Companies that automate warehouses need a driverless pallet truck with forks, to sell in fleets. It picks loaded pallets off the floor, carries them between receiving, storage and packing, and sets them down, so that nobody has to drive the same route all shift.

People share its aisles. If power fails, the load must stay up until someone lowers it, and two people must then be able to push the truck aside. Floors are dry, level indoor concrete with hollows of up to 5 mm. The truck must find its way in unaltered buildings, with loads up to 1.6 m high, pallet included, on it and around it.

The maker builds industrial trucks. It has its own fabrication, machining, finishing and assembly shops, and regional suppliers of castings, forgings, mouldings, gears, hydraulics and electronics.

| Need | Target or limit |
|---|---|
| Volume | 300 a year |
| Works cost; all tooling | €14,000 each; €30,000 |
| Payload | 2,000 kg, centred 600 mm from the fork heel, up to 100 mm off the centre line |
| Lift | 120 mm within 5 s |
| Pallet | EN 13698-1, 1,200 mm long, entered from its 800 mm end; two openings 227.5 wide and 100 high, each starting 72.5 from the middle |
| Sideways error on entry | 20 mm either way |
| Speed, laden | at least 1.3 m/s |
| Turning radius | at most 1.6 m |
| Length, height | at most 1.8 m, 2.1 m |
| Width | no wider than the pallet, 800 mm |
| Mass | at most 450 kg |
| Energy | 8 h a charge with a third of the time moving, 250 W on average; existing chargers suit 51.2 V batteries |
| Life | 400,000 lifts |
| Hand push | 300 N anywhere |
| Safety | ISO 3691-4 |

**Design reasoning**

**A heavy load on a light truck**

The payload weighs 19.6 kN. A counterbalanced truck would carry it ahead of its wheels. With 1,150 mm forks in a length of 1.8 m, 650 mm remains for the body, so the counterweight would be at least 2,000 × 600 / 650 = 1,850 kg. The limit for the whole truck is 450 kg. The load therefore stands on rollers inside the forks.

The front wheels stand about 200 mm behind the face, the load's centre 1,056 and the lowered rollers 1,334. The rollers take 19.6 × 856 / 1,134 = 14.8 kN, or 7.4 kN a fork, and about 7.75 with the forks' own weight. A load 100 mm off centre adds 1,962 N m / 0.38 m = 5.2 kN to one fork, which makes 12.9.

**Forks for a 227.5 by 100 opening**

Each fork is 170 wide and the pair spans 550. That leaves 25 to the outer block and 32.5 to the middle one. The top is at 85 when lowered, 15 under the pallet's cross boards. At 1,150 long, the tips stay inside the pallet.

A fork is a 5 mm S235 channel welded over two 15 mm S355 bars, 130 apart. Each bar holds both the heel pin and the roller carrier's pin, so one cut plate sets their distance. Two 80 mm rollers rock in tandem under each fork.

**One cylinder for heel and tip**

An upright jack at each tip would need 120 mm of stroke inside an 85 mm fork. Instead, one cylinder raises the heel. Two rockers below and two links above keep the fork frame level, and each rocker pushes a long rod that swings the roller carrier down.

The carrier's floor load acts 136 mm from its pivot and the rod 32 mm, so the rod bears 7.75 × 136 / 32 = 33 kN, or 55 with the load off centre. This is worst with the forks lowered. A 25 by 40 bar, 801 long, buckles at π² × 210,000 × 52,080 / 801² = 168 kN. The M24 adjuster near its front end lowers that to an estimated 140, still to be tested.

The rod pins are 20 mm 42CrMo4, hardened and tempered, because bending reaches about 650 MPa. Rockers and carriers are 125 wide, nearly the full gap between the bars, to resist an off-centre load.

Payload and forks weigh 21 kN, and the cylinder's stroke equals the heel's rise from the drive frame. Under full load that frame sinks 4 mm onto its guide sleeves, which takes about 3 from the heel, so a stroke of 120 would lift only about 117. The stroke is therefore 124, and at the top the rocker plates stop 7 short of bulkhead and bay decks. A 45 mm bore gives 28.6 kN at 180 bar, and 3 l/min lifts at 31 mm/s. A plain screw of 35% efficiency would need 1.5 kW just to meet 5 s, and would have no relief valve against overload. The hydraulic pack has a 1.2 kW motor, its closed valves hold the load, and a hand knob lowers it.

**Turning without dragging the rollers**

Two fixed drive wheels under the body would have to drag the rollers sideways: 16 kN × 0.5 × 1.06 m = 8.5 kN m. At a track of 600 mm that is 14 kN a wheel, more than the whole front end weighs. One steered drive wheel on the centre line avoids this. It turns 90 degrees each way, so the truck can pivot about its rollers.

Scrubbing the 75 mm tyre on the spot takes about 0.5 × 6,000 × 0.075 / 4 = 56 N m. The steering servo gives 1.27 × 25 × 5 × 0.85 = 135. In a hard stop of 3.3 kN the slewing bearing sees 3.3 + 2 × 1,100 / 147.5 + 0.44 × 6 = 21 kN, and is rated for 76.8.

Rolling resistance at 2% is 470 N, or 54 N m at the 230 mm wheel. The motor and 24:1 gearbox give 105 continuously and 260 at peak, and reach 1.5 m/s.

**Keeping the drive wheel on the floor**

The drive slides on two 20 mm rods and can drop 10 mm into a hollow. Two springs of 0.9 kN, with the drive's own weight, press the wheel down with about 2.5 kN when empty. Sprung castors steady the body. Under load they yield, the frame sinks 4 mm onto the guide sleeves, and the wheel takes an estimated 6 kN, to be tested.

The brake can put 16 × 24 / 0.115 = 3.3 kN on the floor, which loads each sleeve's foot with about 500 N m. The feet are therefore screwed to the drive plate, and the rods' end blocks are dowelled to the frame after they have lined up.

**Seeing over goods and watching for people**

A navigation lidar on the body would be blinded by the load behind it. On a mast, its window stands between 1,848 and 1,895. The 50 by 3 tube sees 300 N × 1.22 m / 4,910 mm³ = 75 MPa, and S235 yields at 235.

A safety scanner looks ahead at 166 mm, with a contact edge below it. No scanner looks past the forks, so travel forks first is held to 0.3 m/s. A camera and sensors in the tips find the pallet, and sensors in the heel tell when it is home.

**What 300 a year allows**

Injection moulds for the three large covers would cost several times the tooling limit. Those covers are vacuum-formed ABS with 3 degrees of draft, and the front cover is bent from sheet. The frames are laser-cut, folded and jig-welded, with no casting patterns. S355 takes the loads at pivots and pins, and S235 serves for the fork channels, guards and shelves. Pivot bores are reamed in line after welding. Traction motor, gearbox, steering servo, cylinder, power pack and castors are bought complete, since 300 sets would not repay their development.

**Cables that move**

The hose runs from power pack to cylinder inside the drive frame. Fork sensor leads cross the lift in loops tied at both ends. Motor cables loop over the steering axis, and solid stops at 95 degrees protect them. Mast cables run inside the tube and hang from a tie near its top.

**Building and reaching it**

The drive is built on its plate with its springs preloaded, and the frame is lowered over it. The fork frame receives its linkage upside down, and pins and shoulder screws then join the two frames. The mast is wired on the bench. Battery and covers come last.

The battery slides out sideways once the right side door, shoulder cover and one retainer are off. Top and front covers are unscrewed from above to reach the main fuses. Two screws under the top cover release the brake, so that a dead truck can be pushed.

**Check against the brief**

- Payload, centred: met by the rollers, at about 4.1 kN each against 6.9, and by the cylinder, at 21 against 28.6; the welded frames are to be tested. Off centre by 100 mm: met by the rollers, but narrowly. With the forks raised, one sees up to 6.7 kN, which is 0.8 too much for a 600 kg roller. They are therefore rated for 700 kg each, or 6.9 kN, with a hard tyre. Forks nearly twice as heavy as estimated would use up the 3% left.
- Lift: time met, with a 124 mm stroke in 4.0 s. Height: under full load the heel rises 124 - 3 = 121 against 120, less what the tyres squash; that has to be measured. If it falls short, the stroke must grow into the 7 mm left above the rocker plates.
- Pallet and entry error: met, with at least 25 mm at each side against 20. Lowered, the linkage hangs 14 mm above the floor, so the truck cannot cross bottom boards.
- Speed: met, 1.5 m/s against 1.3. Turning radius: met, 1.37 m against 1.6.
- Size: met, 1,621 long of 1,800, 730 wide of 800, 1,900 high of 2,100. Mass: met, at an estimated 388 kg of 450.
- Floor hollows: met, with 10 mm of wheel drop for 5.
- Energy: missed once the battery ages; the consumption is still to be tested. 51.2 V × 40 Ah is 2,048 Wh against 2,000, which leaves almost nothing for ageing. It needs at least 50 Ah, which at 80% of its capacity would still hold 2,048 Wh, and more if the truck proves to draw over 256 W; 50 Ah weighs about 5 kg more, and its room in the bay has to be worked out. Unbroken driving under full load takes 470 N × 1.5 m/s = 705 W at the wheel alone, so it lasts under 3 hours.
- View over goods: met. A 1,600 load, lifted at most 109 off the floor, reaches 1,709, and the lidar's window starts at 1,848.
- Load held without power, and pushing by hand: valves, lowering knob and brake release provide for them; the effort is to be tested.
- Hand push: the mast tube holds; the lidar's mount and the covers are to be tested.
- Life: to be tested, once the fatigue of the pins at 650 MPa has been worked out for 400,000 lifts.
- ISO 3691-4: open, and to be tested. No safety device detects people behind the forks or beside the pivoting truck. A risk assessment must show that 0.3 m/s is enough there, or scanners must be added.
- Cost and tooling: not costed, which must be done before release. Cut and folded plate, formed covers and bought drives serve them.

The model below still has the 40 Ah battery. I will not release it until that is changed, since it leaves a need of the brief unmet.

design.py (build123d, millimetres) builds the pieces and their assembly, and ends with product, the parts list, where each made piece names the folder of its shop programs. Its other words: bodies: what moves as one, the first standing still; joins: how the copies of a body hold; joints: a tree, each at 0 in the pose drawn; stops: copies that meet at the end of a range; loops: pins that close a linkage; couples: gears, screws, belts and cables; rolls: how it runs on the floor; springs: their two ends; order: each copy with the way it comes from, and how far; show: about six seconds of the product at work; along: threaded on before the wire is fixed; carries: the load of its use; yearly: how many are made in a year; spec: the ratings, loads, sizes and flows of such a product; drives: what moves each axis; tools: tool points with their payload; unit: two parts of one bought reducer or screw; harnesses: wires and cables with their ends, holds and runs, cut to length; tolerances: datums, sizes and fits that matter, by piece. Part 1 of 5:

FILE: design.py
"""Driverless low-lift pallet truck: 2,000 kg, 120 mm of lift, one steered drive wheel."""

import functools
import math

from build123d import *


# The face stands at y = 0 and the forks point to +y. Of a pair, copy 1 is on the left (-x).
# Frame plates are sketched in the truck's own coordinates. Pivots are (y, z).
SIDES = (-1, 1)

# Covers
COVER_T, COVER_EDGE_R, DRAFT = 3, 7, 3
NOSE_HALF, NOSE_R = 245, 45
NOSE_LOW, SEAM_Z, TOP_Z, TOP_LIP = 189, 641, 683, 6
ARCH_Y, ARCH_T, ARCH_FOOT = 293, 3, 286
TOP_SCREW, ARCH_TOP_SCREW = (186, 268), (196, 302)
DECK_SCREWS = [(s * x, y) for x, y in (TOP_SCREW, ARCH_TOP_SCREW) for s in SIDES]
BRACKET_T, BRACKET_LEG, BRACKET_W, NOSE_SCREW_X = 2, 32, 40, 224  # what holds the front cover
HOOK_X, HOOK_TOOTH = 179, (11, 24, 9)  # the tooth's front, back and length
FACE_W, FACE_H, FACE_R, FACE_Z = 338, 248, 25, 466
DIFFUSER_T, DIFFUSER_LAP = 8, 13
EYE_X, EYE_Z, EYE_R, EYE_W, EYE_LEG = 100, 507, 42, 11, 27
BODY_HALF, SHOULDER_Y, SHOULDER_Z, SHOULDER_LOW = 365, 48, 598, 53
SHOULDER_R, SHOULDER_BEVEL, SKIRT_Z, SKIRT_TUCK = 37, 27, 92, 30
VENT_X, VENT_Z, VENT_PITCH, VENT_ROWS, VENT_L, VENT_W = (272, 311), 480, 12, 9, 31, 6
RECESS_Y, RECESS_Z, RECESS_DEEP, RECESS_SLOPE = 125, (138, 504), 11, 30
DOOR_Y, DOOR_Z, DOOR_T = 135, (148, 494), 2
DOOR_X = BODY_HALF - RECESS_DEEP
BAY_X = DOOR_X - COVER_T
HATCH_Y, HATCH_LOW, HATCH_TOP, HATCH_R = 141, 210, 482, 4
DOOR_SCREWS = [(y, z) for y in (160, 354) for z in (196, 488)]
SHOULDER_SCREWS, ARCH_SCREW = [(260, 120), (312, 345)], (272, 332)
STOP_AT = (306, 122)
KEY_AT, RESET_AT = (346, 620), (311, 616)
ANTENNA_X, ANTENNA_Y, ANTENNA_L = 55, 335, 136

# Drive frame
BULKHEAD_Y, BULKHEAD_T, BULKHEAD_LOW, BULKHEAD_TOP = 372, 12, 32, 688
BACK_Y = BULKHEAD_Y + BULKHEAD_T
SILL_Z, SILL_T = 40, 12
SILL_TOP = SILL_Z + SILL_T
SILL_FRONT = [(326, 46), (214, -5), (-214, -5), (-326, 46)]
EDGE_DEEP, EDGE_H, SKID_T = 10, 15, 8
EDGE_CLAMP_T, EDGE_CLAMP_SCREWS = 2, [(254, 26), (276, 36)]
GUARD_T, GUARD_TOP, BEZEL_T = 5, 141, 3
LOW_CAMERA_Z, LOW_BEZEL, LOW_WINDOW, LOW_BEZEL_SCREWS = 98, (120, 54), (74, 44), (104, 38)
WALL_Y, WALL_T, WALL_HALF = 60, 10, 326
CHEEK_X, CHEEK_T, CHEEK_TOP = 163, 10, 606
CHEEK_OUT = CHEEK_X + CHEEK_T
DECK_Z, DECK_T = 206, 8
DECK_TOP = DECK_Z + DECK_T
SHELF_Y, SHELF_T, SHELF_LIP, SHELF_CABLE_AT = 108, 5, 18, (194, 275)
ROOF_Z, ROOF_T, ROOF_IN = NOSE_LOW - 1, 3, 35
STAY_L, STAY_H = 50, 40
RAIL_H, ROCKER_LUG_X = 20, 220
# The truck is hoisted with the top cover off and the forks raised, by two ears on the cheeks and two on the fork upright; its centre of mass lies between them.
SHACKLE_D, HOIST_EAR_R, CHEEK_EAR, UPRIGHT_EAR = 22, 26, (182, 640), (190, 560)
WHEEL_KEY_HOLE = 32
CASTOR_X, CASTOR_Y = 255, 153
CASTOR_H, CASTOR_D, CASTOR_W, CASTOR_TRAIL, CASTOR_HOLES = 150, 100, 36, 28, (80, 60)
CASTOR_DECK_T, CASTOR_DECK_END = 12, 236
CASTOR_PIVOT, CASTOR_SWING, CASTOR_SPRING_AT, CASTOR_SPRING_Z = (-30, -92), 18, (38, 4), (-98, -26)  # from the middle of the top plate
MAST_DECK_Y, MAST_DECK_Z, MAST_DECK_T = 260, 658, 12

# Forks and their linkage
FORK_W, FORK_L, FORK_TOP, FORK_LOW, FORK_T = 170, 1150, 85, 28, 5
FORK_SPAN = 550  # 25 clear of each outer block of an EN 13698-1 pallet, 32.5 of its middle one
FORK_X = (FORK_SPAN - FORK_W) / 2
HEEL_Y, TAPER_Y, TIP_W, TIP_LOW, TIP_R, TIP_SIDE_L = 456, 1421, 132, 37, 16, 145
TIP_Y = HEEL_Y + FORK_L
LEVER_WINDOW, ROLLER_WINDOW, WINDOW_HALF = (1173, 1220), (1259, 1405), 65  # either roller rises 22 into its window
UPRIGHT_T, UPRIGHT_TOP, CROSSHEAD_T = 12, 505, 15
UPRIGHT_WINDOWS = [(44, 102, 170, 235), (44, 102, 265, 425), (162, 246, 170, 235), (162, 246, 405, 480)]  # to the leads, the cylinder's circlip, the heel sensor and the link bolt
WINDOW_COVER_HALF, WINDOW_COVER_Z, WINDOW_COVER_T = 254, (148, 502), 2  # starts above a pallet's deck
WINDOW_COVER_SCREWS = [(x, z) for x in (-240, 0, 240) for z in (157, 493)]
FINGER_GAP = 25  # least gap between the two frames; it opens to 41 at half lift, so a flap and two guards close it
FLAP_T, FLAP_H, FLAP_END, FLAP_PRELOAD, STRIP_W, STRIP_T = 5, 40, 443, 45, 24, 3
FLAP_SCREWS = [(x, FLAP_END - STRIP_W / 2) for x in range(-240, 241, 160)]
GAP_GUARD_X, GAP_GUARD_Z, GAP_GUARD_H, GAP_GUARD_T, GAP_GUARD_FOOT = FORK_SPAN / 2 + 4, 380, 400, 3, 32
GAP_GUARD_SCREWS = [(22, z) for z in (-150, 0, 150)]
CROSSHEAD_Y = BACK_Y + FINGER_GAP
UPRIGHT_Y = HEEL_Y - UPRIGHT_T
BAR_T, BAR_Y, BAR_Z = 15, 390, (31, 70)
BAR_OUT = FORK_W / 2 - FORK_T
BAR_IN = BAR_OUT - BAR_T
LIFT, LINK_RUN, LINK_RISE, LINK_SETBACK = 124, 115, 370, 12  # the laden frame sinks, which takes about 3 of the lift from the heel
HEEL_PIVOT = (413, 80)
FRAME_PIVOT = (HEEL_PIVOT[0] - LINK_RUN, HEEL_PIVOT[1] + LIFT / 2)
UPPER_HEEL = (HEEL_PIVOT[0] + LINK_SETBACK, HEEL_PIVOT[1] + LINK_RISE)
UPPER_FRAME = (FRAME_PIVOT[0] + LINK_SETBACK, FRAME_PIVOT[1] + LINK_RISE)
CARRIER_PIVOT = (1198, 31)
ROD_FRONT, ROD_REAR = (385, 54.5), (1186, 63)  # these levers keep the tips within 1.6 of the heels; each rod pushes with up to 33 kN
ROLLER_D, ROLLER_W, ROLLER_PITCH = 80, 70, 86
BOGIE_PIVOT = (1334, ROLLER_D / 2)
PIN_D, PIN_PLAY, PIN_END, BUSH_OD = 20, 0.04, 4.5, 23  # H7/f7 in ISO 3547 bushes
PRESS, LEAD_IN = 0.04, 0.5  # H7/s6, and the chamfer at each seat
BEARING_FIT = 0.02  # N7 seat for a turning outer ring
CLIP_GROOVE_D, CLIP_GROOVE_W, CLIP_PLAY = 19, 1.3, 0.4  # DIN 471
LEVER_T, LEVER_IN, HUB_D = 15, 47.5, 40  # rockers and carriers are as wide as the fork allows, against a load that stands off centre
LEVER_OUT = LEVER_IN + LEVER_T
GATE_PLAY, GATE_TOP, DECK_NOTCH = 2, DECK_TOP + 14, 17  # the rocker plates swing through bulkhead and bay decks, and stop 7 short of them at full lift
GATE_X = [FORK_X + x for x in (-LEVER_OUT - GATE_PLAY, GATE_PLAY - LEVER_IN, LEVER_IN - GATE_PLAY, LEVER_OUT + GATE_PLAY)]
PIVOT_SHIM_T = 2  # 0.5 to 3 at each side of a rocker or carrier, by the gauged width between the welded side bars
CARRIER_NOSE, AXLE_WAY = 12, 21
ROCKER_EYE, CARRIER_EYE = (*ROD_FRONT, 19), (*ROD_REAR, 17)  # round the rod pins: centre and radius
ROCKER_SCREW_ANGLE, CARRIER_SCREW_ANGLE = 325, 205  # each eye's set screw stands on the side that the rod's thrust unloads
SCREW_LAND, SCREW_LAND_W, SCREW_LAND_R = 22, 10, 2  # its flat: distance from the pin's axis, width and corners
TRUNNION_SEAT, TRUNNION_PROUD, TRUNNION_WELD = 25, 0.7, 3
SCALLOP_D = HUB_D + 3
BOGIE_IN, BOGIE_T, WEB = 36.3, 10, 20
AXLE_L, AXLE_SPOT = 92, (5.5, 2)  # the spot's diameter and depth
ROD_H, ROD_W, ROD_EYE_D, ROD_FRONT_L, ROD_GAP = 25, 40, 32, 70, 48
ROD_THREAD, ROD_ENGAGED, ROD_SOCKET, ROD_SOCKET_L = 24, 28, 40, 55  # a rod buckles at 140 kN, and bears 55 with the rated load 100 off centre
ADJUSTER_AT, ADJUSTER_L = ROD_FRONT_L + ROD_SOCKET_L + ROD_GAP / 2, ROD_GAP + 2 * ROD_ENGAGED
ROD_L = math.dist(ROD_FRONT, ROD_REAR)
LINK_T, LINK_PIN, LINK_LUG_T, LINK_LUG_H = 10, 16, 25, 80
LINK_LUG_X = FORK_X - BAR_IN
LINK_X = LINK_LUG_X + LINK_LUG_T + 1.5
CYLINDER_FOOT, CYLINDER_HEAD, CYLINDER_D, RAM_D = (414, 95), (414, 385), 55, 30
PISTON = (50, 92)  # its faces above the foot pin; the ends of the bore are the stops of the lift
LUG_T, LUG_IN, PORT_Z, HOSE_Y = 15, 21, 150, 350
RIB_DEEP, RIB_TOP, REAMER_WAY = 38, 365, 28
CONDUIT_D, CONDUIT_WALL, CONDUIT_Y = 10, 1, (500, 1400)
CONDUIT_X, CONDUIT_Z = FORK_X - BAR_IN - 6, BAR_Z[1] + CONDUIT_D / 2
TIP_SENSOR_Z, TIP_RECESS, TIP_EYE_D = 60, 13, 18
HEEL_SENSOR_AT, HEEL_RECESS, HEEL_CABLE_AT = (162, 113), 4, (427, 180)  # each sees a pallet's cross board, or when it is lifted the end of a deck board

# Steered drive
STEER_Y, WHEEL_D, WHEEL_W = 215, 230, 75
AXLE_Z = WHEEL_D / 2
STEER_RANGE, STEER_STOP = 90, 95
LAYSHAFT_X, HELICAL_RATIO, BEVEL_RATIO = -60, 4, 6
WHEEL_SEAT, WHEEL_WEB, WHEEL_PCD = 22, 10, 80
GEAR_Z, GEAR_W, MODULE, RING_TEETH, PINION_TEETH, BACKLASH = 278, 20, 2.5, 95, 19, 0.15
PINION_W, PINION_BORE, KEY_W, KEY_L, KEYWAY_TO, STEER_REDUCTION = 28, 16, 5, 25, 10.3, 25
GEAR_CENTRES = MODULE * (RING_TEETH + PINION_TEETH) / 2
MESH_ANGLE, GEAR_BOSS_R = 132, 1
PINION_AT = (GEAR_CENTRES * math.cos(math.radians(MESH_ANGLE)), GEAR_CENTRES * math.sin(math.radians(MESH_ANGLE)))
DRIVE_PLATE_Z, DRIVE_PLATE_T, REGISTER = 302, 20, 3
DRIVE_PLATE_TOP = DRIVE_PLATE_Z + DRIVE_PLATE_T
SLEW_BORE, SLEW_OD, SLEW_W, SLEW_PITCH, SLEW_INNER_PCD, SLEW_OUTER_PCD, SLEW_HOLES = 90, 210, 25, 147.5, 112, 187, 12
SLEW_Z, SLEW_SEAT_D, SPIGOT_PLAY = DRIVE_PLATE_TOP - REGISTER, 132, 0.04
CLAMP_HOLES = [(-115, 0), (115, 0)]  # hold the drive plate on the mill
SPIGOT_L, SLEW_REGISTER, SLEW_RELIEF, GEARBOX_PILOT, ADAPTER_BORE = 4, SLEW_OD + 0.15, 166, 70, 60
STOP_PIN_R, STOP_PIN_D = 74, 12
ADAPTER_Z, ADAPTER_T, ADAPTER_D, ADAPTER_SINK = SLEW_Z + SLEW_W, 26, 164, 15
MOTOR_Z, MOTOR_L, MOTOR_FLANGE = ADAPTER_Z + ADAPTER_T, 160, 12
MOTOR_W, MOTOR_PCD, MOTOR_PILOT, MOTOR_PILOT_L = 130, 145, 110, 5  # the flange of a 130 frame servo motor
BRAKE_Z, BRAKE_L, ENCODER_L = MOTOR_Z + MOTOR_L, 46, 62
RELEASE_SCREWS, VARISTOR_AT = [(-36, 36), (36, -36)], (0, -44)
REDUCER_D, REDUCER_L, REDUCER_PCD, REDUCER_PILOT, SERVO_L, SERVO_W = 64, 78, 75, 60, 112, 60  # the pinion passes the pilot's bore
REDUCER_FLANGE, REDUCER_FLANGE_T, REDUCER_SEAT_R, REDUCER_TURN = 70, 7, 45, MESH_ANGLE - 135  # square, with a flat toward the slewing bearing, and screwed from above
GUIDE_X, GUIDE_BLOCK_T, GUIDE_SEAT, SHIM_T = 139, 20, 6, 1
SLEEVE_D, SLEEVE_NECK, SLEEVE_ROOT_R, SLEEVE_SCREW_Y = 28, 31, 1, 25
FOOT_D, FOOT_FLATS, FOOT_H, FOOT_SINK = 70, 44, 50, (17, 10.5)  # the sleeve's foot, and the counterbores of its screws
SLEEVE_SCREWS = [(i * GUIDE_X, j * SLEEVE_SCREW_Y) for i in SIDES for j in SIDES]
GUIDE_BLOCK_W, GUIDE_HOLE = 68, 11.6  # the blocks float 0.8 each way until their screws are tight, so the rods line up in their own bushes
DOWEL_D, DOWEL_HOLE, DOWEL_L = 10.01, 9.98, 20  # then cheek and block are reamed together for a dowel, 10 m6 in P7, which takes the 4.7 kN of a laden stop
# Empty, the springs put 2.5 kN on the drive wheel. Laden, the castors yield, the frame settles on the sleeves, and the wheel takes about 6 kN.
WHEEL_DROP, WHEEL_RISE = 10, 4
SPRING_WIRE, SPRING_OD, SPRING_COILS, SPRING_FITTED, SPRING_FREE = 6, 45, 6, 75, 100  # 0.9 kN each
GUIDE_THREAD = (10, 34)  # size and depth
GUIDE_LOW = DRIVE_PLATE_Z - WHEEL_DROP
GUIDE_TOP = DRIVE_PLATE_TOP + FOOT_H + SPRING_FITTED
GUIDE_SCREW_PITCH = 44
GUIDE_DOWELS = [(STEER_Y, GUIDE_LOW - GUIDE_BLOCK_T / 2), (STEER_Y, GUIDE_TOP + GUIDE_BLOCK_T / 2)]
GUIDE_SCREWS = [(y + s * GUIDE_SCREW_PITCH / 2, z) for y, z in GUIDE_DOWELS for s in SIDES]

# Mast and head
MAST_Y, MAST_D, MAST_WALL = 320, 50, 3
MAST_FLANGE_T, MAST_SCREWS = 8, (72, 72)
MAST_FOOT = MAST_DECK_Z + MAST_DECK_T
HEAD_Z, HEAD_T, HEAD_HALF, HEAD_DEEP, HEAD_ARM = 1757, 6, 90, 128, 156
HEAD_TOP = HEAD_Z + HEAD_T
BRIDGE_TOP, BRIDGE_T, HEAD_CHEEK_T, LIDAR_Z = 1828, 3, 4, 1786
CRADLE_Y, CRADLE_SCREWS, LIDAR_SCREWS = 340, (140, 40), (60, 30)
BRIDGE_SCREWS = [(70, MAST_Y - 20), (70, MAST_Y + 50)]
LAMP_D, LAMP_L, LAMP_X, LAMP_DROP, SIDE_LAMP_TILT, FRONT_LAMP_TILT = 58, 52, 136, 45, 45, 25
TAB_Y, TAB_L, TAB_SEAT = 214, 46, 32
STIRRUP_T, STIRRUP_W, STIRRUP_FLARE, STIRRUP_SCREWS = 2, 24, 42, 26
CAMERA_AT, CAMERA_SIZE, CAMERA_TILT = (232, 1706), (140, 44, 44), 35
CAMERA_SCREW_Y, CAMERA_SCREWS = 272, 80
SCREEN_W, SCREEN_Z, SCREEN_X, SCREEN_T, HOUSING_T = 216, (1354, 1546), (90, 66), 2, 3
DISPLAY, DISPLAY_AT = (140, 88), (20, 10)
STATUS_BAR, STATUS_AT, BEZEL_SCREWS = (10, 146), (-84, 5), (194, 172)
MAST_PORT, LAMP_HOLE = 22, 10
MAST_PORTS = [(MAST_PORT, 1462, (1, 0, 0)), (MAST_PORT, 1730, (0, -1, 0)), *[(LAMP_HOLE, 1738, (s, 0, 0)) for s in SIDES]]  # cable holes: size, height, way
ROUTER_SCREWS, MAST_TIE_Z = 44, 1660

# Electrics and hydraulics
PANEL_Y, PANEL_T, PANEL_Z = 82, 8, (218, 598)
PANEL_HALF, PANEL_BACK = NOSE_HALF - COVER_T, PANEL_Y + PANEL_T
PANEL_SCREW_Z = (232, 585)
STUD_PITCH, STUD_H, FUSE_Z, FUSE_SPAN = 45, 26, 267, 50
FUSE_X = {"Main fuse": 140, "Control fuse": 95, "Traction fuse": -40, "Steering fuse": -85, "Pump fuse": -130}
CONTACTOR_X, BUS_Z, BUS_T = 27.5, FUSE_Z - FUSE_SPAN / 2, 3
RETURN_Z, RETURN_H = 352, 14
RETURN_X = {"pump": -215, "converter": -175, "steering": -140, "traction": -5, "battery": 140}
SWITCHGEAR_SCREWS = [*[(x + s * 17, FUSE_Z + s * 8) for x in FUSE_X.values() for s in SIDES], *[(CONTACTOR_X + s * 33, BUS_Z + 50) for s in SIDES], *[(x, RETURN_Z) for x in (-195, -50, 110)]]
BATTERY, BATTERY_AT, BATTERY_NICHE = (162, 226, 350), (263, 256), (41, -51, 240)  # the plugs stand in a niche behind the door
RETAINER_T, RETAINER_HOLE = 3, 22
RETAINER_AT = [(-31, -BATTERY[1] / 2 - 0.5, 0), (BATTERY_NICHE[0], -82, 90)]  # x, y, turn: the first guides the battery in, the second holds it
UPPER_RETAINER_Z = 440  # a third, on the cheek, keeps it from tipping in a stop
PACK_AT, PACK_Z, PACK_SCREWS = (-285, 312), 365, 90
BOARD, BOARD_T, BOARD_AT, BOARD_HOLES, STANDOFF_L = (110, 130), 1.6, (172, 465), (100, 120), 15
EYE_BOARD, EYE_BOARD_HOLES, EYE_SPACER = (100, 96), [(-44, 42), (44, 42), (-20, -42), (20, -42)], 8
SCANNER_Z, PALLET_CAMERA_Z = 166, 622
CHARGER_AT, CHARGER_T, CHARGER_SCREWS, SHOE, SHOE_PITCH = (320, 122), 18, 84, (44, 20), 34  # on the bulkhead's back, beside the right fork
CABLE_HOLE, FORK_CABLE_AT, WALL_CABLE_X, CHEEK_CABLE_AT = 26, (100, 240), 130, (125, 238)
ENCODER_CABLE_AT, FORK_LOOP_X = (114, 372), 58
LIFT_SWITCHES = [(UPPER_FRAME[0] + 40, UPPER_FRAME[1] + s * 38) for s in SIDES]  # the left link's edge reaches each 6 before the stroke ends
ZERO_SWITCH, ZERO_GAP = (STEER_Y, 250), 2  # straight ahead lies midway between the two edges of the flag, 4 degrees to each side
FLAG_R, FLAG_W, FLAG_T, FLAG_FOOT, FLAG_DROP, FLAG_SCREWS = 113, 16, 3, 37, 42, [(-83, 0), (-97, 0)]
ZERO_REACH = CHEEK_OUT - FLAG_R - ZERO_GAP
# Cased units: width, height, depth, and the middle of the face that is screwed down
UNITS = {
    "Traction controller": ((150, 120, 38), (30, PANEL_Y, 440)),
    "Steering driver": ((80, 100, 34), (-120, PANEL_Y, 450)),
    "Converter": ((70, 100, 34), (-200, PANEL_Y, 455)),
    "Speaker": ((52, 52, 30), (195, PANEL_Y, 460)),
    "Precharge unit": ((40, 64, 30), (137, PANEL_Y, 452)),
    "Safety controller": ((120, 84, 48), (-CHEEK_OUT, 190, 346)),
    "Computer": ((160, 130, 56), (55, BULKHEAD_Y, 450)),
}
PANEL_UNITS = [name for name, (_, spot) in UNITS.items() if spot[1] == PANEL_Y]
EAR, EAR_T, COMPUTER_EARS = 12, 3, 38  # a driver reaches the computer's screws between motor and guide
POWER_STUDS = {"B+": (-55, -42), "B-": (55, -42), "U": (-5, 42), "V": (25, 42), "W": (55, 42)}  # on the traction controller

# Threads
PITCH = {3: 0.5, 4: 0.7, 5: 0.8, 6: 1, 8: 1.25, 10: 1.5, 12: 1.75, 16: 2, 24: 3}
CLEAR = {3: 3.4, 4: 4.5, 5: 5.5, 6: 6.6, 8: 9, 10: 11}

X, Y, Z = Vector(1, 0, 0), Vector(0, 1, 0), Vector(0, 0, 1)

# Sockets of the bought units, in each unit's coordinates: kind, middle of the mouth, way out, way of the pin row
SOCKETS = {
    "Battery": {name: (kind, (BATTERY_NICHE[0] + 22, BATTERY_NICHE[1] - 3, z), -Y, Z) for name, kind, z in (("charge", "XT90", 70), ("power", "SB50", 130), ("hand charger", "XT90", 180), ("signal", "Micro-Fit 2x2", 215))},
    "Traction controller": {"feedback": ("Micro-Fit 2x4", (54, 63, 21), Y, X), "bus": ("Micro-Fit 2x3", (-78, -25, 20), -X, Y)},
    "Steering driver": {"supply": ("pluggable 5.08 2", (20, -53, 20), -Y, X), "motor": ("pluggable 5.08 3", (-16, 53, 22), Y, X),
                        "feedback": ("Micro-Fit 2x2", (12, 53, 22), Y, X), "bus": ("Micro-Fit 2x3", (43, 25, 20), X, Y)},
    "Converter": {"in": ("pluggable 5.08 2", (5, -53, 20), -Y, X), "out": ("pluggable 5.08 2", (-16, 53, 20), Y, X)},
    "Speaker": {"in": ("Micro-Fit 2x1", (-6, 29, 16), Y, X)},
    "Precharge unit": {"io": ("pluggable 5.08 4", (6, -35, 20), -Y, X)},
    "Main contactor": {"coil": ("Micro-Fit 2x2", (-29, 60, 22), -X, Y)},
    "Safety controller": {"stops": ("Micro-Fit 2x4", (46, 22, 51), Z, X), "supply": ("Micro-Fit 2x5", (19, 22, 51), Z, X), "steering": ("Micro-Fit 2x2", (-5, 22, 51), Z, X), "traction": ("Micro-Fit 2x3", (-26, 22, 51), Z, X),
                          "drives": ("Micro-Fit 2x6", (40, -22, 51), Z, X), "scanner": ("Micro-Fit 2x7", (2, -22, 51), Z, X), "pack": ("Mini-Fit 2x3", (-36, -22, 51), Z, X), "edge": ("Micro-Fit 2x1", (-46, 22, 51), Z, X),
                          "brake": ("Mini-Fit 2x1", (20, 0, 51), Z, X)},
    "Emergency stop contacts": {"io": ("Micro-Fit 2x2", (0, 0, -47), -Z, X)},
    "Power pack": {"control": ("Mini-Fit 2x3", (0, -81, 128), -Y, X)},
    "Computer": {"lidar": ("RJ45", (-64, 68, 42), Y, X), "router": ("RJ45", (-42, 68, 42), Y, X), "screen": ("RJ45", (-20, 68, 42), Y, X),
                 "depth": ("USB-A", (4, 68, 42), Y, X), "low": ("USB-A", (58, 68, 42), Y, X), "pallet": ("USB-A", (58, 68, 16), Y, X),
                 "left": ("SMA", (-68, 68, 16), Y, X), "right": ("SMA", (28, 68, 16), Y, X), "io": ("Micro-Fit 2x6", (-42, 68, 16), Y, X), "supply": ("Mini-Fit 2x1", (-14, 68, 16), Y, X)},
    "Safety scanner": {"io": ("M12 12", (-36, 34, 25), -X, Y)},
    "Low camera": {"usb": ("USB-C", (25, 0, 35), X, Y)},
    "Pallet camera": {"usb": ("USB-C", (48, 0, 15), X, Z)},
    "Depth camera": {"usb": ("USB-C", (0, -8, -25), -Z, X)},
}

# Cable tie mounts: the plate, the place on its face, the way out of the face and the way of the cable
TIE_SCREW, TIE_H = 14, 6
TIES = {
    "top left": ("Controller plate", (-155, PANEL_Y, 530), -Y, -X),
    "top middle": ("Controller plate", (-20, PANEL_Y, 530), -Y, -X),
    "top right": ("Controller plate", (145, PANEL_Y, 530), -Y, -X),
    "panel left": ("Controller plate", (-160, PANEL_Y, 330), -Y, X),
    "panel middle": ("Controller plate", (-100, PANEL_Y, 330), -Y, X),
    "panel right": ("Controller plate", (-18, PANEL_Y, 330), -Y, X),
    "scanner": ("Controller plate", (-165, PANEL_Y, 266), -Y, X),
    "motor loop": ("Controller plate", (-20, PANEL_BACK, 590), Y, -X),
    "pump": ("Controller plate", (-208, PANEL_BACK, 400), Y, -Z),
    "riser": ("Controller plate", (-206, PANEL_BACK, 500), Y, -Z),
    "encoders high": ("Controller plate", (-50, PANEL_BACK, 520), Y, -X),
    "encoders low": ("Controller plate", (-118, PANEL_BACK, 440), Y, Z),
    "edge": ("Front wall", (-140, WALL_Y + WALL_T, 170), Y, Z),
    "charging": ("Rocker lug", (ROCKER_LUG_X + CHEEK_T, 255, 178), X, -Y),
    "steering": ("Left cheek", (-CHEEK_X, 150, 545), X, Y),
    "sensors low": ("Left cheek", (-CHEEK_OUT, 288, 305), -X, Z),
    "sensors high": ("Left cheek", (-CHEEK_OUT, 272, 420), -X, Z),
    "board": ("Left cheek", (-CHEEK_OUT, 215, 575), -X, -Y),
    "camera low": ("Right cheek", (CHEEK_X, 125, 250), -X, Z),
    "camera middle": ("Right cheek", (CHEEK_X, 125, 365), -X, Z),
    "camera high": ("Right cheek", (CHEEK_X, 125, 480), -X, Z),
    "camera rear": ("Right cheek", (CHEEK_X, 225, 565), -X, Y),
    "right front": ("Right cheek", (CHEEK_OUT, 124, 575), X, Y),
    "right rear": ("Right cheek", (CHEEK_OUT, 235, 575), X, Y),
    "mast": ("Bulkhead", (-85, BULKHEAD_Y, 585), -Y, -X),
    "computer": ("Bulkhead", (-70, BULKHEAD_Y, 556), -Y, X),
    "crossing": ("Bulkhead", (0, BULKHEAD_Y, 222), -Y, X),
    "forks": ("Bulkhead", (-136, BULKHEAD_Y, 240), -Y, -X),
    **{f"{hand} fixed": ("Bulkhead", (s * FORK_CABLE_AT[0], BACK_Y, 290), Y, s * Z) for hand, s in (("left", -1), ("right", 1))},
    **{f"{hand} moving": ("Fork upright", (s * FORK_LOOP_X, UPRIGHT_Y, 250), -Y, s * Z) for hand, s in (("left", -1), ("right", 1))},
    **{f"{hand} low": ("Fork upright", (s * 86, UPRIGHT_Y, 145), -Y, -s * Z) for hand, s in (("left", -1), ("right", 1))},
}

CUT, KEEP = Mode.SUBTRACT, Mode.INTERSECT


# ---------------------------------------------------------------- Sketch and feature helpers


def sin(degrees):
    return math.sin(math.radians(degrees))


def cos(degrees):
    return math.cos(math.radians(degrees))


def tan(degrees):
    return math.tan(math.radians(degrees))


def heading(a, b):
    return math.degrees(math.atan2(b[1] - a[1], b[0] - a[0]))


def grid(across, up, centre=(0, 0)):
    return [(centre[0] + i * across / 2, centre[1] + j * up / 2) for i in SIDES for j in SIDES]


def bolt_circle(d, count, start=0):
    return [(d / 2 * cos(start + 360 * k / count), d / 2 * sin(start + 360 * k / count)) for k in range(count)]


def both_halves(half):
    """The corners of a symmetric outline from those of its right half."""
    return [*half, *[(-c[0], *c[1:]) for c in reversed(half)]]


def outline(corners, mode=Mode.ADD):
    """A polygon in the open sketch; a corner's third number is its radius."""
    ring = [c[:2] for c in corners]
    clockwise = sum(a[0] * b[1] - b[0] * a[1] for a, b in zip(ring, ring[1:] + ring[:1])) < 0
    face = Face(Wire.make_polygon(ring[::-1] if clockwise else ring))
    for x, y, radius in (c for c in corners if len(c) == 3):
        face = face.fillet_2d(radius, [face.vertices().sort_by_distance((x, y, 0))[0]])
    add(face, mode=mode)


def window(u0, u1, v0, v1, radius, mode=CUT):
    outline([(u0, v0, radius), (u1, v0, radius), (u1, v1, radius), (u0, v1, radius)], mode)


def circles(d, spots, mode=CUT):
    if spots:
        with Locations(*spots):
            Circle(d / 2, mode=mode)


def lever(*bosses):
    """The outline stretched round bosses (x, y, radius), given anticlockwise."""
    pairs = list(zip(bosses, bosses[1:] + bosses[:1]))
    normals = [heading(a, b) - math.degrees(math.acos((a[2] - b[2]) / math.dist(a[:2], b[:2]))) for a, b in pairs]
    rim = lambda boss, angle: (boss[0] + boss[2] * cos(angle), boss[1] + boss[2] * sin(angle))
    edges = []
    for (a, b), here, after in zip(pairs, normals, normals[1:] + normals[:1]):
        edges.append(Edge.make_line(rim(a, here), rim(b, here)))
        edges.append(Edge.make_three_point_arc(rim(b, here), rim(b, here + (after - here) % 360 / 2), rim(b, after)))
    add(Face(Wire(edges)))


def parallel(line, by):
    """An open line of corners, moved to its left, with radii to suit."""
    ways = [heading(a, b) for a, b in zip(line, line[1:])]
    moved = []
    for corner, before, after in zip(line, ways[:1] + ways, ways + ways[-1:]):
        turn = (after - before + 180) % 360 - 180
        reach, way = by / cos(turn / 2), before + turn / 2 + 90
        moved.append((corner[0] + reach * cos(way), corner[1] + reach * sin(way), *[r - by * math.copysign(1, turn) for r in corner[2:]]))
    return moved


def folded(line, thickness):
    """The section of a bent sheet that lies to the left of the line."""
    outline([*line, *reversed(parallel(line, thickness))])


def block(x0, x1, y0, y1, z0, z1, radius=0, mode=Mode.ADD):
    box = Solid.make_box(x1 - x0, y1 - y0, z1 - z0, Plane((x0, y0, z0)))
    add(box.fillet(radius, box.edges().filter_by(Axis.Z)) if radius else box, mode=mode)


def rod(d, start, way, length, mode=Mode.ADD):
    add(Solid.make_cylinder(d / 2, length, Plane(start, z_dir=way)), mode=mode)


def disc(d, z0, z1, spots=((0, 0),), mode=Mode.ADD):
    add([Solid.make_cylinder(d / 2, z1 - z0, Plane((x, y, z0))) for x, y in spots], mode=mode)


def hexagon(flats, start, way, length, mode=Mode.ADD):
    with BuildSketch(Plane(start, z_dir=way)) as section:
        RegularPolygon(flats / 2, 6, major_radius=False)
    extrude(section.sketch, amount=length, mode=mode)


def turned(profile, mode=Mode.ADD, plane=Plane.XY):
    """A body of revolution about the plane's normal, from corners (diameter, height)."""
    with BuildSketch(Plane(plane.origin, plane.x_dir, -plane.y_dir)) as half:
        outline([(d / 2, *rest) for d, *rest in profile])
    revolve(half.sketch, Axis(plane.origin, plane.z_dir), mode=mode)


def seat(d, spots, length, lead=LEAD_IN):
    """Reamed bores through z = 0 to length, with a lead-in at each mouth."""
    for x, y in spots:
        turned([(0, 0), (d + 2 * lead, 0), (d, lead), (d, length - lead), (d + 2 * lead, length), (0, length)], CUT, Plane((x, y, 0)))


def tapped(d, mouth, way, depth):
    """A blind thread, its core drilled three pitches deeper."""
    core, drilled = d - PITCH[d], depth + 3 * PITCH[d]
    turned([(0, 0), (d, 0), (d, depth), (core, depth), (core, drilled), (0, drilled + 0.3 * core)], CUT, Plane(mouth, z_dir=way))


def reamed(d, mouth, way, depth):
    """A blind seat for a dowel, with its lead-in."""
    turned([(0, 0), (d + 2 * LEAD_IN, 0), (d, LEAD_IN), (d, depth), (0, depth + 0.3 * d)], CUT, Plane(mouth, z_dir=way))


def hoisting_ear(middle, hole_z, root_z):
    """The corners of an ear on a plate's top edge, from right to left."""
    right, left, top = middle + HOIST_EAR_R, middle - HOIST_EAR_R, hole_z + HOIST_EAR_R
    return [(right, root_z), (right, top, HOIST_EAR_R - 2), (left, top, HOIST_EAR_R - 2), (left, root_z)]


def countersunk(d, mouth, way, depth):
    """A hole for an ISO 10642 screw."""
    head = 2.24 * d
    turned([(0, 0), (head, 0), (CLEAR[d], (head - CLEAR[d]) / 2), (CLEAR[d], depth), (0, depth)], CUT, Plane(mouth, z_dir=way))


def tie_holes(plate, u, v):
    screws = [tuple(Vector(spot) - out.cross(along) * TIE_SCREW) for on, spot, out, along in TIES.values() if on == plate]
    circles(4, [(screw[u], screw[v]) for screw in screws])


def other_hand(piece):
    with BuildPart() as mirrored:
        add(piece)
        mirror(about=Plane.YZ, mode=Mode.REPLACE)
    return mirrored.part


def at(spot, up=Z, along=None):
    return Plane(origin=spot, x_dir=along, z_dir=up).location


def lengthwise(x):
    """The place of a plate sketched in (y, z), its thickness running from x to the right."""
    return Plane.YZ.offset(x).location


def crosswise(y):
    """The place of a plate sketched in (x, z), its thickness running from y to the front."""
    return Plane.XZ.offset(-y).location


def level(side, z, thickness):
    """The place of a deck sketched for the right side; the left one is the same plate turned over."""
    return Pos(0, 0, z) if side > 0 else Pos(0, 0, z + thickness) * Rot(0, 180, 0)


# ---------------------------------------------------------------- Covers


def shoulder_height(x):
    return SHOULDER_Z - (x - NOSE_HALF) * tan(DRAFT)


def on_shoulder(spot, side=1):
    return Plane((side * spot[0], spot[1], shoulder_height(spot[0])), Y, (side * sin(DRAFT), 0, cos(DRAFT)))


def through_shoulder(d, spot, side=1):
    top = on_shoulder(spot, side)
    rod(d, top.offset(8).origin, -top.z_dir, 16, CUT)


def pillow(rim, x0, x1, y0, y1):
    """A solid whose rim (reach, height) runs round the rectangle, turning about its corners."""
    low, high = rim[0][1], rim[-1][1]
    corners = [(x1, y0), (x1, y1), (x0, y1), (x0, y0)]
    with BuildPart() as body:
        block(x0, x1, y0, y1, low, high)
        for start, end in zip(corners, corners[1:] + corners[:1]):
            way = (Vector(end) - Vector(start)).normalized()
            with BuildSketch(Plane(end, way.cross(Z), -way), mode=Mode.PRIVATE) as section:
                outline([*rim, (0, low)])
            extrude(section.sketch, amount=math.dist(start, end))
            revolve(section.sketch, Axis((*end, 0), Z), 90)
    return body.part


@functools.cache
def shoulder_form(inset):
    """The right shoulder as it is formed, before trimming: its outside, or with an inset its tool."""
    deep = BODY_HALF - NOSE_HALF
    knee = SHOULDER_R - (deep - SHOULDER_BEVEL) * tan(DRAFT)
    rim = parallel([(SHOULDER_R + 10 * tan(DRAFT), -10), (knee, deep - SHOULDER_BEVEL, COVER_EDGE_R), (knee - SHOULDER_BEVEL, deep, COVER_EDGE_R), (0, deep)], inset)
    blank = Plane.YZ.offset(NOSE_HALF) * pillow(rim, SHOULDER_Y + SHOULDER_R, BULKHEAD_Y + 50, SHOULDER_LOW, SHOULDER_Z - SHOULDER_R)
    skirt = parallel([(BODY_HALF - 150, SKIRT_Z - 150 / tan(SKIRT_TUCK)), (BODY_HALF, SKIRT_Z, COVER_EDGE_R), (BODY_HALF, TOP_Z)], inset)
    corner, floor = 18, 18 - RECESS_DEEP * tan(RECESS_SLOPE)
    dish = parallel([(corner + 6, 0), (corner, 0, COVER_EDGE_R), (floor, RECESS_DEEP, 4), (0, RECESS_DEEP)], -inset)
    recess = Plane((BODY_HALF, 0, 0), Z, -X) * pillow([(corner + 6, -1), *dish], RECESS_Z[0] + corner, RECESS_Z[1] - corner, RECESS_Y + corner, BULKHEAD_Y + 10)
    with BuildPart() as form:
        add(blank)
        with BuildSketch(Plane.XZ):  # the skirt tucks under
            outline([*skirt, (0, TOP_Z)])
        extrude(amount=-600, mode=KEEP)
        add(recess, mode=CUT)
    return form.part


@functools.cache
def make_right_shoulder_cover():
    outside, inside = shoulder_form(0), shoulder_form(COVER_T)
    with BuildPart() as cover:
        add(outside)  # front and top lean 3 degrees to leave the tool
        add(inside, mode=CUT)
        block(NOSE_HALF + 0.5, BODY_HALF + 1, 0, BULKHEAD_Y - 0.5, SHOULDER_LOW, TOP_Z, mode=KEEP)
        with BuildSketch(Plane.YZ.offset(BAY_X - 1)):  # the hatch to the battery's plugs, or to the board's fuses and the power pack
            window(HATCH_Y, BULKHEAD_Y + 20, HATCH_LOW, HATCH_TOP, HATCH_R, Mode.ADD)
        extrude(amount=COVER_T + 2, mode=CUT)
        with BuildSketch(Plane.XZ.offset(-SHOULDER_Y)):
            with Locations(*[(x, VENT_Z - row * VENT_PITCH) for x in VENT_X for row in range(VENT_ROWS)]):
                SlotOverall(VENT_L, VENT_W)
        extrude(amount=-12, mode=CUT)
        for y, z in DOOR_SCREWS:
            rod(5.5, (BAY_X - 1, y, z), X, COVER_T + 2, CUT)
        through_shoulder(22.3, STOP_AT)  # IEC 60947-5-1 panel hole
        for spot in (*SHOULDER_SCREWS, ARCH_SCREW):
            through_shoulder(6.5, spot)
    return cover.part


def make_left_shoulder_cover():
    return other_hand(make_right_shoulder_cover())


@functools.cache
def top_form(inset):
    """The top cover as it is formed, before trimming: its outside, or with an inset its tool."""
    knee, bevel = NOSE_R - TOP_LIP * tan(DRAFT), TOP_Z - SEAM_Z - TOP_LIP
    rim = parallel([(NOSE_R + 10 * tan(DRAFT), SEAM_Z - 10), (knee, SEAM_Z + TOP_LIP, COVER_EDGE_R), (knee - bevel, TOP_Z, COVER_EDGE_R), (0, TOP_Z)], inset)
    return pillow(rim, NOSE_R - NOSE_HALF, NOSE_HALF - NOSE_R, NOSE_R, ARCH_Y + 10)


def make_top_cover():
    outside, inside = top_form(0), top_form(COVER_T)
    with BuildPart() as cover:
        add(outside)
        add(inside, mode=CUT)
        block(-BODY_HALF, BODY_HALF, -5, ARCH_Y - 1, SEAM_Z, TOP_Z + 1, mode=KEEP)
        disc(7, TOP_Z - 5, TOP_Z, DECK_SCREWS[:2], CUT)
    return cover.part


def make_front_cover():
    with BuildPart() as cover:
        with BuildSketch(Plane.XY.offset(NOSE_LOW)):
            folded(both_halves([(-NOSE_HALF, ARCH_Y - 1), (-NOSE_HALF, 0, NOSE_R)]), COVER_T)
        extrude(amount=SEAM_Z - 0.4 - NOSE_LOW)
        with BuildSketch(Plane.YZ):  # the sides end inside the shoulders
            outline([(WALL_Y - 2, 0), (WALL_Y - 2, DECK_TOP + 4, 3), (PANEL_BACK + 8, DECK_TOP + 4), (PANEL_BACK + 8, SHOULDER_Z - 1, 8), (ARCH_Y, SHOULDER_Z - 1), (ARCH_Y, 0)])
        extrude(amount=BODY_HALF, both=True, mode=CUT)
        with BuildSketch(Plane.XZ):
            with Locations((0, FACE_Z)):
                RectangleRounded(FACE_W + 1, FACE_H + 1, FACE_R + 0.5)
        extrude(amount=-COVER_T, mode=CUT)
    return cover.part


def make_cover_bracket():
    with BuildPart() as bracket:  # bonded inside the front cover; with the top cover off and these two screws out, the cover lifts off the fuses
        with BuildSketch(Plane.XZ):
            folded([(-BRACKET_LEG, 0), (0, 0, 2 * BRACKET_T), (0, BRACKET_LEG)], BRACKET_T)
        extrude(amount=BRACKET_W / 2, both=True)
        disc(CLEAR[5], 0, BRACKET_T, [(NOSE_SCREW_X - PANEL_HALF, 0)], CUT)
    return bracket.part


def make_cover_hook():
    (front, back, length), half = HOOK_TOOTH, BRACKET_W / 2
    tooth = [(-1, half), (front, half), (front, half + length - 4), (front + 3, half + length), (back, half + length, 2)]
    with BuildPart() as hook:  # bonded inside the front cover's foot; a tooth drops into a vent of the slot roof, one at each end for either side
        with BuildSketch():
            folded([(-BRACKET_LEG, 0), (0, 0, 2 * BRACKET_T), (0, back)], BRACKET_T)
        extrude(amount=half + length, both=True)
        with BuildSketch(Plane.YZ):
            outline([*tooth, *[(y, -z, *radius) for y, z, *radius in reversed(tooth)]])
        extrude(amount=-BRACKET_LEG, mode=KEEP)
    return hook.part


def eye_arc(play):
    with BuildSketch() as arc:
        for radius, mode in ((EYE_R + play, Mode.ADD), (EYE_R - EYE_W - play, CUT)):
            with Locations((0, -EYE_R)):
                SlotCenterToCenter(2 * EYE_R, 2 * radius, rotation=90, mode=mode)
        split(bisect_by=Plane((0, -EYE_LEG - play), z_dir=Y))
    return arc.sketch


def make_face_panel():
    arc = eye_arc(0.2)
    with BuildPart() as panel:
        with BuildSketch():
            RectangleRounded(FACE_W, FACE_H, FACE_R)
            with Locations(*[(s * EYE_X, EYE_Z - FACE_Z) for s in SIDES]):
                add(arc, mode=CUT)
        extrude(amount=COVER_T)
    return panel.part


def make_eye_lens():
    """The light guide of a status lamp, lit from behind."""
    arc = eye_arc(0)
    with BuildPart() as lens:
        extrude(arc, amount=COVER_T)
    return lens.part


def make_diffuser():
    with BuildPart() as diffuser:  # carries the face panel and both lamp boards
        with BuildSketch():
            RectangleRounded(FACE_W + 2 * DIFFUSER_LAP, FACE_H + 2 * DIFFUSER_LAP, FACE_R)
            circles(3, [(s * EYE_X + x, EYE_Z - FACE_Z + y) for s in SIDES for x, y in EYE_BOARD_HOLES])
        extrude(amount=DIFFUSER_T)
    return diffuser.part


def make_side_door():
    with BuildPart() as door:
        with BuildSketch():
            window(DOOR_Y, BULKHEAD_Y - 2, *DOOR_Z, 8, Mode.ADD)
            circles(5, DOOR_SCREWS)
        extrude(amount=DOOR_T)
    return door.part


def make_door_strip():
    with BuildPart() as strip:  # bonded inside the right shoulder for the door's upper screws; it comes away with the shoulder, out of the battery's way
        with BuildSketch():
            window(HATCH_Y + 8, BULKHEAD_Y - 6, HATCH_TOP, DOOR_Z[1], 3, Mode.ADD)
            circles(4, DOOR_SCREWS[1::2])
        extrude(amount=SHELF_T)
    return strip.part


def make_mast_arch():
    foot = lambda x: shoulder_height(x) + ARCH_T / cos(DRAFT)
    bevel = TOP_Z - SEAM_Z - TOP_LIP
    with BuildPart() as arch:
        with BuildSketch(Plane.XZ.offset(-ARCH_Y)):
            folded(both_halves([(ARCH_FOOT, foot(ARCH_FOOT)), (NOSE_HALF, foot(NOSE_HALF), ARCH_T), (NOSE_HALF, TOP_Z - bevel, 2 * ARCH_T), (NOSE_HALF - bevel, TOP_Z, 2 * ARCH_T)]), ARCH_T)
        extrude(amount=ARCH_Y - BULKHEAD_Y + 0.5)
        with BuildSketch(Plane.XY.offset(TOP_Z)):
            with Locations((0, MAST_Y - MAST_D / 2)):
                SlotCenterToCenter(MAST_D, MAST_D + 2, rotation=90)
            circles(12.5, [(s * ANTENNA_X, ANTENNA_Y) for s in SIDES], Mode.ADD)
            circles(7, DECK_SCREWS[2:], Mode.ADD)
        extrude(amount=-ARCH_T, mode=CUT)
        rod(19.2, (NOSE_HALF, *KEY_AT), -X, ARCH_T, CUT)
        rod(12.2, (NOSE_HALF, *RESET_AT), -X, ARCH_T, CUT)
        for side in SIDES:
            through_shoulder(6.5, ARCH_SCREW, side)
    return arch.part

# ---------------------------------------------------------------- Drive frame


def make_bulkhead():
    a, b, c, d = GATE_X
    rocker_gate = [(a, BULKHEAD_LOW), (a, GATE_TOP, 8), (b, GATE_TOP, 8), (b, 90), (c, 90), (c, GATE_TOP, 8), (d, GATE_TOP, 8), (d, BULKHEAD_LOW)]
    flank = [(342, BULKHEAD_LOW, 5), (BAY_X, SHOULDER_LOW), (BAY_X, RECESS_Z[0] - 8), (BODY_HALF - 2, RECESS_Z[0]), (BODY_HALF - 2, RECESS_Z[1]), (BAY_X, RECESS_Z[1] + 8), (BAY_X, 570), (331, 592), (304, 592), (214, BULKHEAD_TOP, 8)]
    with BuildPart() as bulkhead:
        with BuildSketch():
            outline(both_halves(rocker_gate + flank))
            for s in SIDES:  # the upper links swing through these
                window(s * (CHEEK_X - 16), s * CHEEK_X, UPPER_FRAME[1] - 60 - FINGER_GAP, UPPER_FRAME[1] + 60 + FINGER_GAP, 3)
            window(-36, 16, PORT_Z - 16, PORT_Z + 16, 12)  # the cylinder's elbow
            window(-36, 36, PALLET_CAMERA_Z - 13, PALLET_CAMERA_Z + 13, 8)
            circles(CABLE_HOLE, [CHARGER_AT, *[(s * FORK_CABLE_AT[0], FORK_CABLE_AT[1]) for s in SIDES]])  # charging and fork cables
            circles(CLEAR[10], [(PACK_AT[0] + s * PACK_SCREWS / 2, PACK_Z) for s in SIDES])
            circles(4, [(s * 53, PALLET_CAMERA_Z) for s in SIDES] + unit_holes("Computer", 0, 2))
            circles(6, [(CHARGER_AT[0], CHARGER_AT[1] + s * CHARGER_SCREWS / 2) for s in SIDES])
            circles(5, [(s * (GAP_GUARD_X + x), GAP_GUARD_Z + z) for s in SIDES for x, z in GAP_GUARD_SCREWS])
            tie_holes("Bulkhead", 0, 2)
        extrude(amount=BULKHEAD_T)
    return bulkhead.part


def cheek_outline():
    front = WALL_Y + WALL_T
    outline([(front, SILL_Z), (BULKHEAD_Y - 40, SILL_Z), (BULKHEAD_Y, 100), (BULKHEAD_Y, MAST_DECK_Z), (MAST_DECK_Y + 30, MAST_DECK_Z), (MAST_DECK_Y + 30, CHEEK_TOP, 10),
             *hoisting_ear(*CHEEK_EAR, CHEEK_TOP), (PANEL_BACK, CHEEK_TOP), (PANEL_BACK, DECK_TOP), (front, DECK_TOP)])
    circles(12, [UPPER_FRAME])
    circles(HUB_D + 0.4, [FRAME_PIVOT])
    circles(SHACKLE_D, [CHEEK_EAR])
    circles(GUIDE_HOLE, GUIDE_SCREWS)


def cheek_bores():
    seat(DOWEL_HOLE, GUIDE_DOWELS, CHEEK_T)
    for z in PANEL_SCREW_Z:
        tapped(6, (PANEL_BACK, z, CHEEK_T / 2), X, 14)


def make_right_cheek():
    with BuildPart() as cheek:
        with BuildSketch():
            cheek_outline()
            circles(6, [(BATTERY_AT[1] + RETAINER_AT[0][1] - RETAINER_HOLE, UPPER_RETAINER_Z)])
            tie_holes("Right cheek", 1, 2)
        extrude(amount=CHEEK_T)
        cheek_bores()
    return cheek.part


def make_left_cheek():
    with BuildPart() as cheek:
        with BuildSketch():
            cheek_outline()
            circles(WHEEL_KEY_HOLE, [(STEER_Y, AXLE_Z - WHEEL_PCD / 2)])  # a key reaches each wheel screw in turn, and the wheel comes out downward
            window(236, 310, 548, 588, 12)  # cables to the mast and the computer
            window(HOSE_Y - 30, HOSE_Y + 11, 305, 385, 12)  # hose
            window(300, BULKHEAD_Y - CHEEK_T, 226, 262, 12)  # fork cables
            circles(CABLE_HOLE, [CHEEK_CABLE_AT, ENCODER_CABLE_AT])  # the leads of the contact edge, the brake and the encoders
            circles(12, [*LIFT_SWITCHES, ZERO_SWITCH])  # M12 x 1
            circles(4, unit_holes("Safety controller", 1, 2))
            circles(3, grid(*BOARD_HOLES, BOARD_AT))
            tie_holes("Left cheek", 1, 2)
        extrude(amount=CHEEK_T)
        cheek_bores()
    return cheek.part


def make_sill():
    (x1, y1), (x0, y0) = SILL_FRONT[:2]
    with BuildPart() as sill:
        with BuildSketch():
            outline(both_halves([(x0, y0, 80), (x1, y1), (x1, WALL_Y + WALL_T)]))
            window(-WALL_CABLE_X - 6, -WALL_CABLE_X + 6, -20, 40, 4)  # the contact edge's lead
            circles(4, both_halves(EDGE_CLAMP_SCREWS))
        extrude(amount=SILL_T)
    return sill.part


def make_skid():
    with BuildPart() as skid:  # meets a sill or ramp before the contact edge does
        with BuildSketch():
            outline(both_halves([(NOSE_HALF - 1, 0, NOSE_R), (NOSE_HALF - 1, WALL_Y)]))
        extrude(amount=SKID_T)
    return skid.part


def make_edge_clamp():
    with BuildPart() as clamp:  # laps the foot of the contact edge, whose end would peel
        with BuildSketch():
            outline([(234, 2, 2), (287, 26, 3), (287, SHOULDER_Y - 2, 3), (NOSE_HALF + 2, SHOULDER_Y - 2, 3)])
            circles(CLEAR[4] + 0.5, EDGE_CLAMP_SCREWS)
        extrude(amount=EDGE_CLAMP_T)
    return clamp.part


def make_front_wall():
    with BuildPart() as wall:
        with BuildSketch():
            outline(both_halves([(WALL_HALF, SILL_TOP), (WALL_HALF, DECK_Z)]))
            circles(5, grid(104, 22, (0, SCANNER_Z)))
            circles(4, [(s * 30, LOW_CAMERA_Z) for s in SIDES])
            circles(CABLE_HOLE, [(s * WALL_CABLE_X, LOW_CAMERA_Z) for s in SIDES])  # cables
            tie_holes("Front wall", 0, 2)
        extrude(amount=WALL_T)
    return wall.part


def make_guard():
    with BuildPart() as guard:
        with BuildSketch(Plane.XY.offset(SILL_TOP)):
            folded(both_halves([(-NOSE_HALF + 1, WALL_Y), (-NOSE_HALF + 1, 0, NOSE_R)]), GUARD_T)
        extrude(amount=GUARD_TOP - SILL_TOP)
        with BuildSketch(Plane((0, 0, LOW_CAMERA_Z), X, -Y)):
            RectangleRounded(*LOW_WINDOW, 4)
            circles(5, grid(*LOW_BEZEL_SCREWS), Mode.ADD)
        extrude(amount=-GUARD_T, mode=CUT)
    return guard.part


def make_slot_roof():
    inset = COVER_T + 1.5
    with BuildPart() as roof:  # keeps fingers in the scanner's slot off the bus bars
        with BuildSketch():
            outline([(ROOF_IN, inset, 3), (NOSE_HALF - inset, inset, NOSE_R - inset), (NOSE_HALF - inset, WALL_Y), (ROOF_IN, WALL_Y)])
            with Locations(*[(x, WALL_Y / 2 + 3) for x in range(ROOF_IN + VENT_PITCH, NOSE_HALF - 25, VENT_PITCH)]):  # cooling air in, the speaker's sound out
                SlotOverall(40, VENT_W, rotation=90, mode=CUT)
        extrude(amount=ROOF_T)
    return roof.part


def make_camera_bezel():
    with BuildPart() as bezel:
        with BuildSketch():
            RectangleRounded(*LOW_BEZEL, 4)
            RectangleRounded(*LOW_WINDOW, 4, mode=CUT)
            circles(CLEAR[5], grid(*LOW_BEZEL_SCREWS))
        extrude(amount=BEZEL_T)
    return bezel.part


def make_castor_deck():
    front = WALL_Y + WALL_T
    with BuildPart() as deck:
        with BuildSketch():
            outline([(CHEEK_OUT, front), (WALL_HALF, front), (WALL_HALF, CASTOR_DECK_END, 30), (CHEEK_OUT, CASTOR_DECK_END)])
            circles(8, grid(*CASTOR_HOLES, (CASTOR_X, CASTOR_Y)))
        extrude(amount=CASTOR_DECK_T)
    return deck.part


def make_bay_deck():
    with BuildPart() as deck:
        with BuildSketch():
            outline([(CHEEK_OUT, WALL_Y), (WALL_HALF, WALL_Y), (BAY_X, WALL_Y + 25), (BAY_X, BULKHEAD_Y), (CHEEK_OUT, BULKHEAD_Y)])
            window(258, 298, 82, 118, 10)  # charging cable and cooling air
            window(*GATE_X[2:], BULKHEAD_Y - DECK_NOTCH, BACK_Y, 4)  # the outer rocker plate
            circles(6, [(BATTERY_AT[0] + x + RETAINER_HOLE * sin(turn), BATTERY_AT[1] + y - RETAINER_HOLE * cos(turn)) for x, y, turn in RETAINER_AT])
        extrude(amount=DECK_T)
    return deck.part


def make_door_rail():
    with BuildPart() as rail:  # takes the door's lower screws, under the battery's way
        with BuildSketch():
            outline([(HATCH_Y, DECK_Z - RAIL_H, 5), (BULKHEAD_Y, DECK_Z - RAIL_H), (BULKHEAD_Y, DECK_Z), (HATCH_Y, DECK_Z)])
            circles(4, DOOR_SCREWS[::2])
        extrude(amount=SHELF_T)
    return rail.part


def make_rocker_lug():
    low = FRAME_PIVOT[1] - 35
    with BuildPart() as lug:
        with BuildSketch():
            outline([(CASTOR_DECK_END, low, 10), (BULKHEAD_Y, low), (BULKHEAD_Y, DECK_Z), (CASTOR_DECK_END, DECK_Z)])
            circles(HUB_D + 0.4, [FRAME_PIVOT])
            tie_holes("Rocker lug", 1, 2)
        extrude(amount=CHEEK_T)
    return lug.part


def make_pivot_boss():
    with BuildPart() as boss:  # welded through cheek and lug; bears the frame pin right up to both rocker plates
        disc(HUB_D, 0, 2 * LEVER_IN - 2)
        seat(PIN_D, [(0, 0)], 2 * LEVER_IN - 2)
    return boss.part


def shelf_top(x):
    return shoulder_height(x) - COVER_T / cos(DRAFT)


def shelf(*edge):
    """A shelf for the right side; its outer edge runs on from the knee through these corners (reach, drop)."""
    knee = BAY_X - SHOULDER_BEVEL
    with BuildPart() as plate:  # carries shoulder cover and arch
        with BuildSketch(Plane.XZ.offset(-SHELF_Y)):
            folded([*[(knee + reach, shelf_top(knee) - drop, *radius) for reach, drop, *radius in reversed(edge)], (knee, shelf_top(knee), 2 * SHELF_T), (CHEEK_OUT + 0.2, shelf_top(CHEEK_OUT + 0.2))], SHELF_T)
        extrude(amount=SHELF_Y - BULKHEAD_Y)
        with BuildSketch(on_shoulder(STOP_AT)):  # room for the stop button
            window(-60, 26, -80, 28, 6, Mode.ADD)
        extrude(amount=-150, mode=CUT)
        through_shoulder(CABLE_HOLE, SHELF_CABLE_AT)  # wires to key and reset
        for spot in (*SHOULDER_SCREWS, ARCH_SCREW):
            through_shoulder(5, spot)
    return plate.part


def make_right_shelf():
    return shelf((SHELF_LIP, SHELF_LIP))  # the battery slides in under its lip
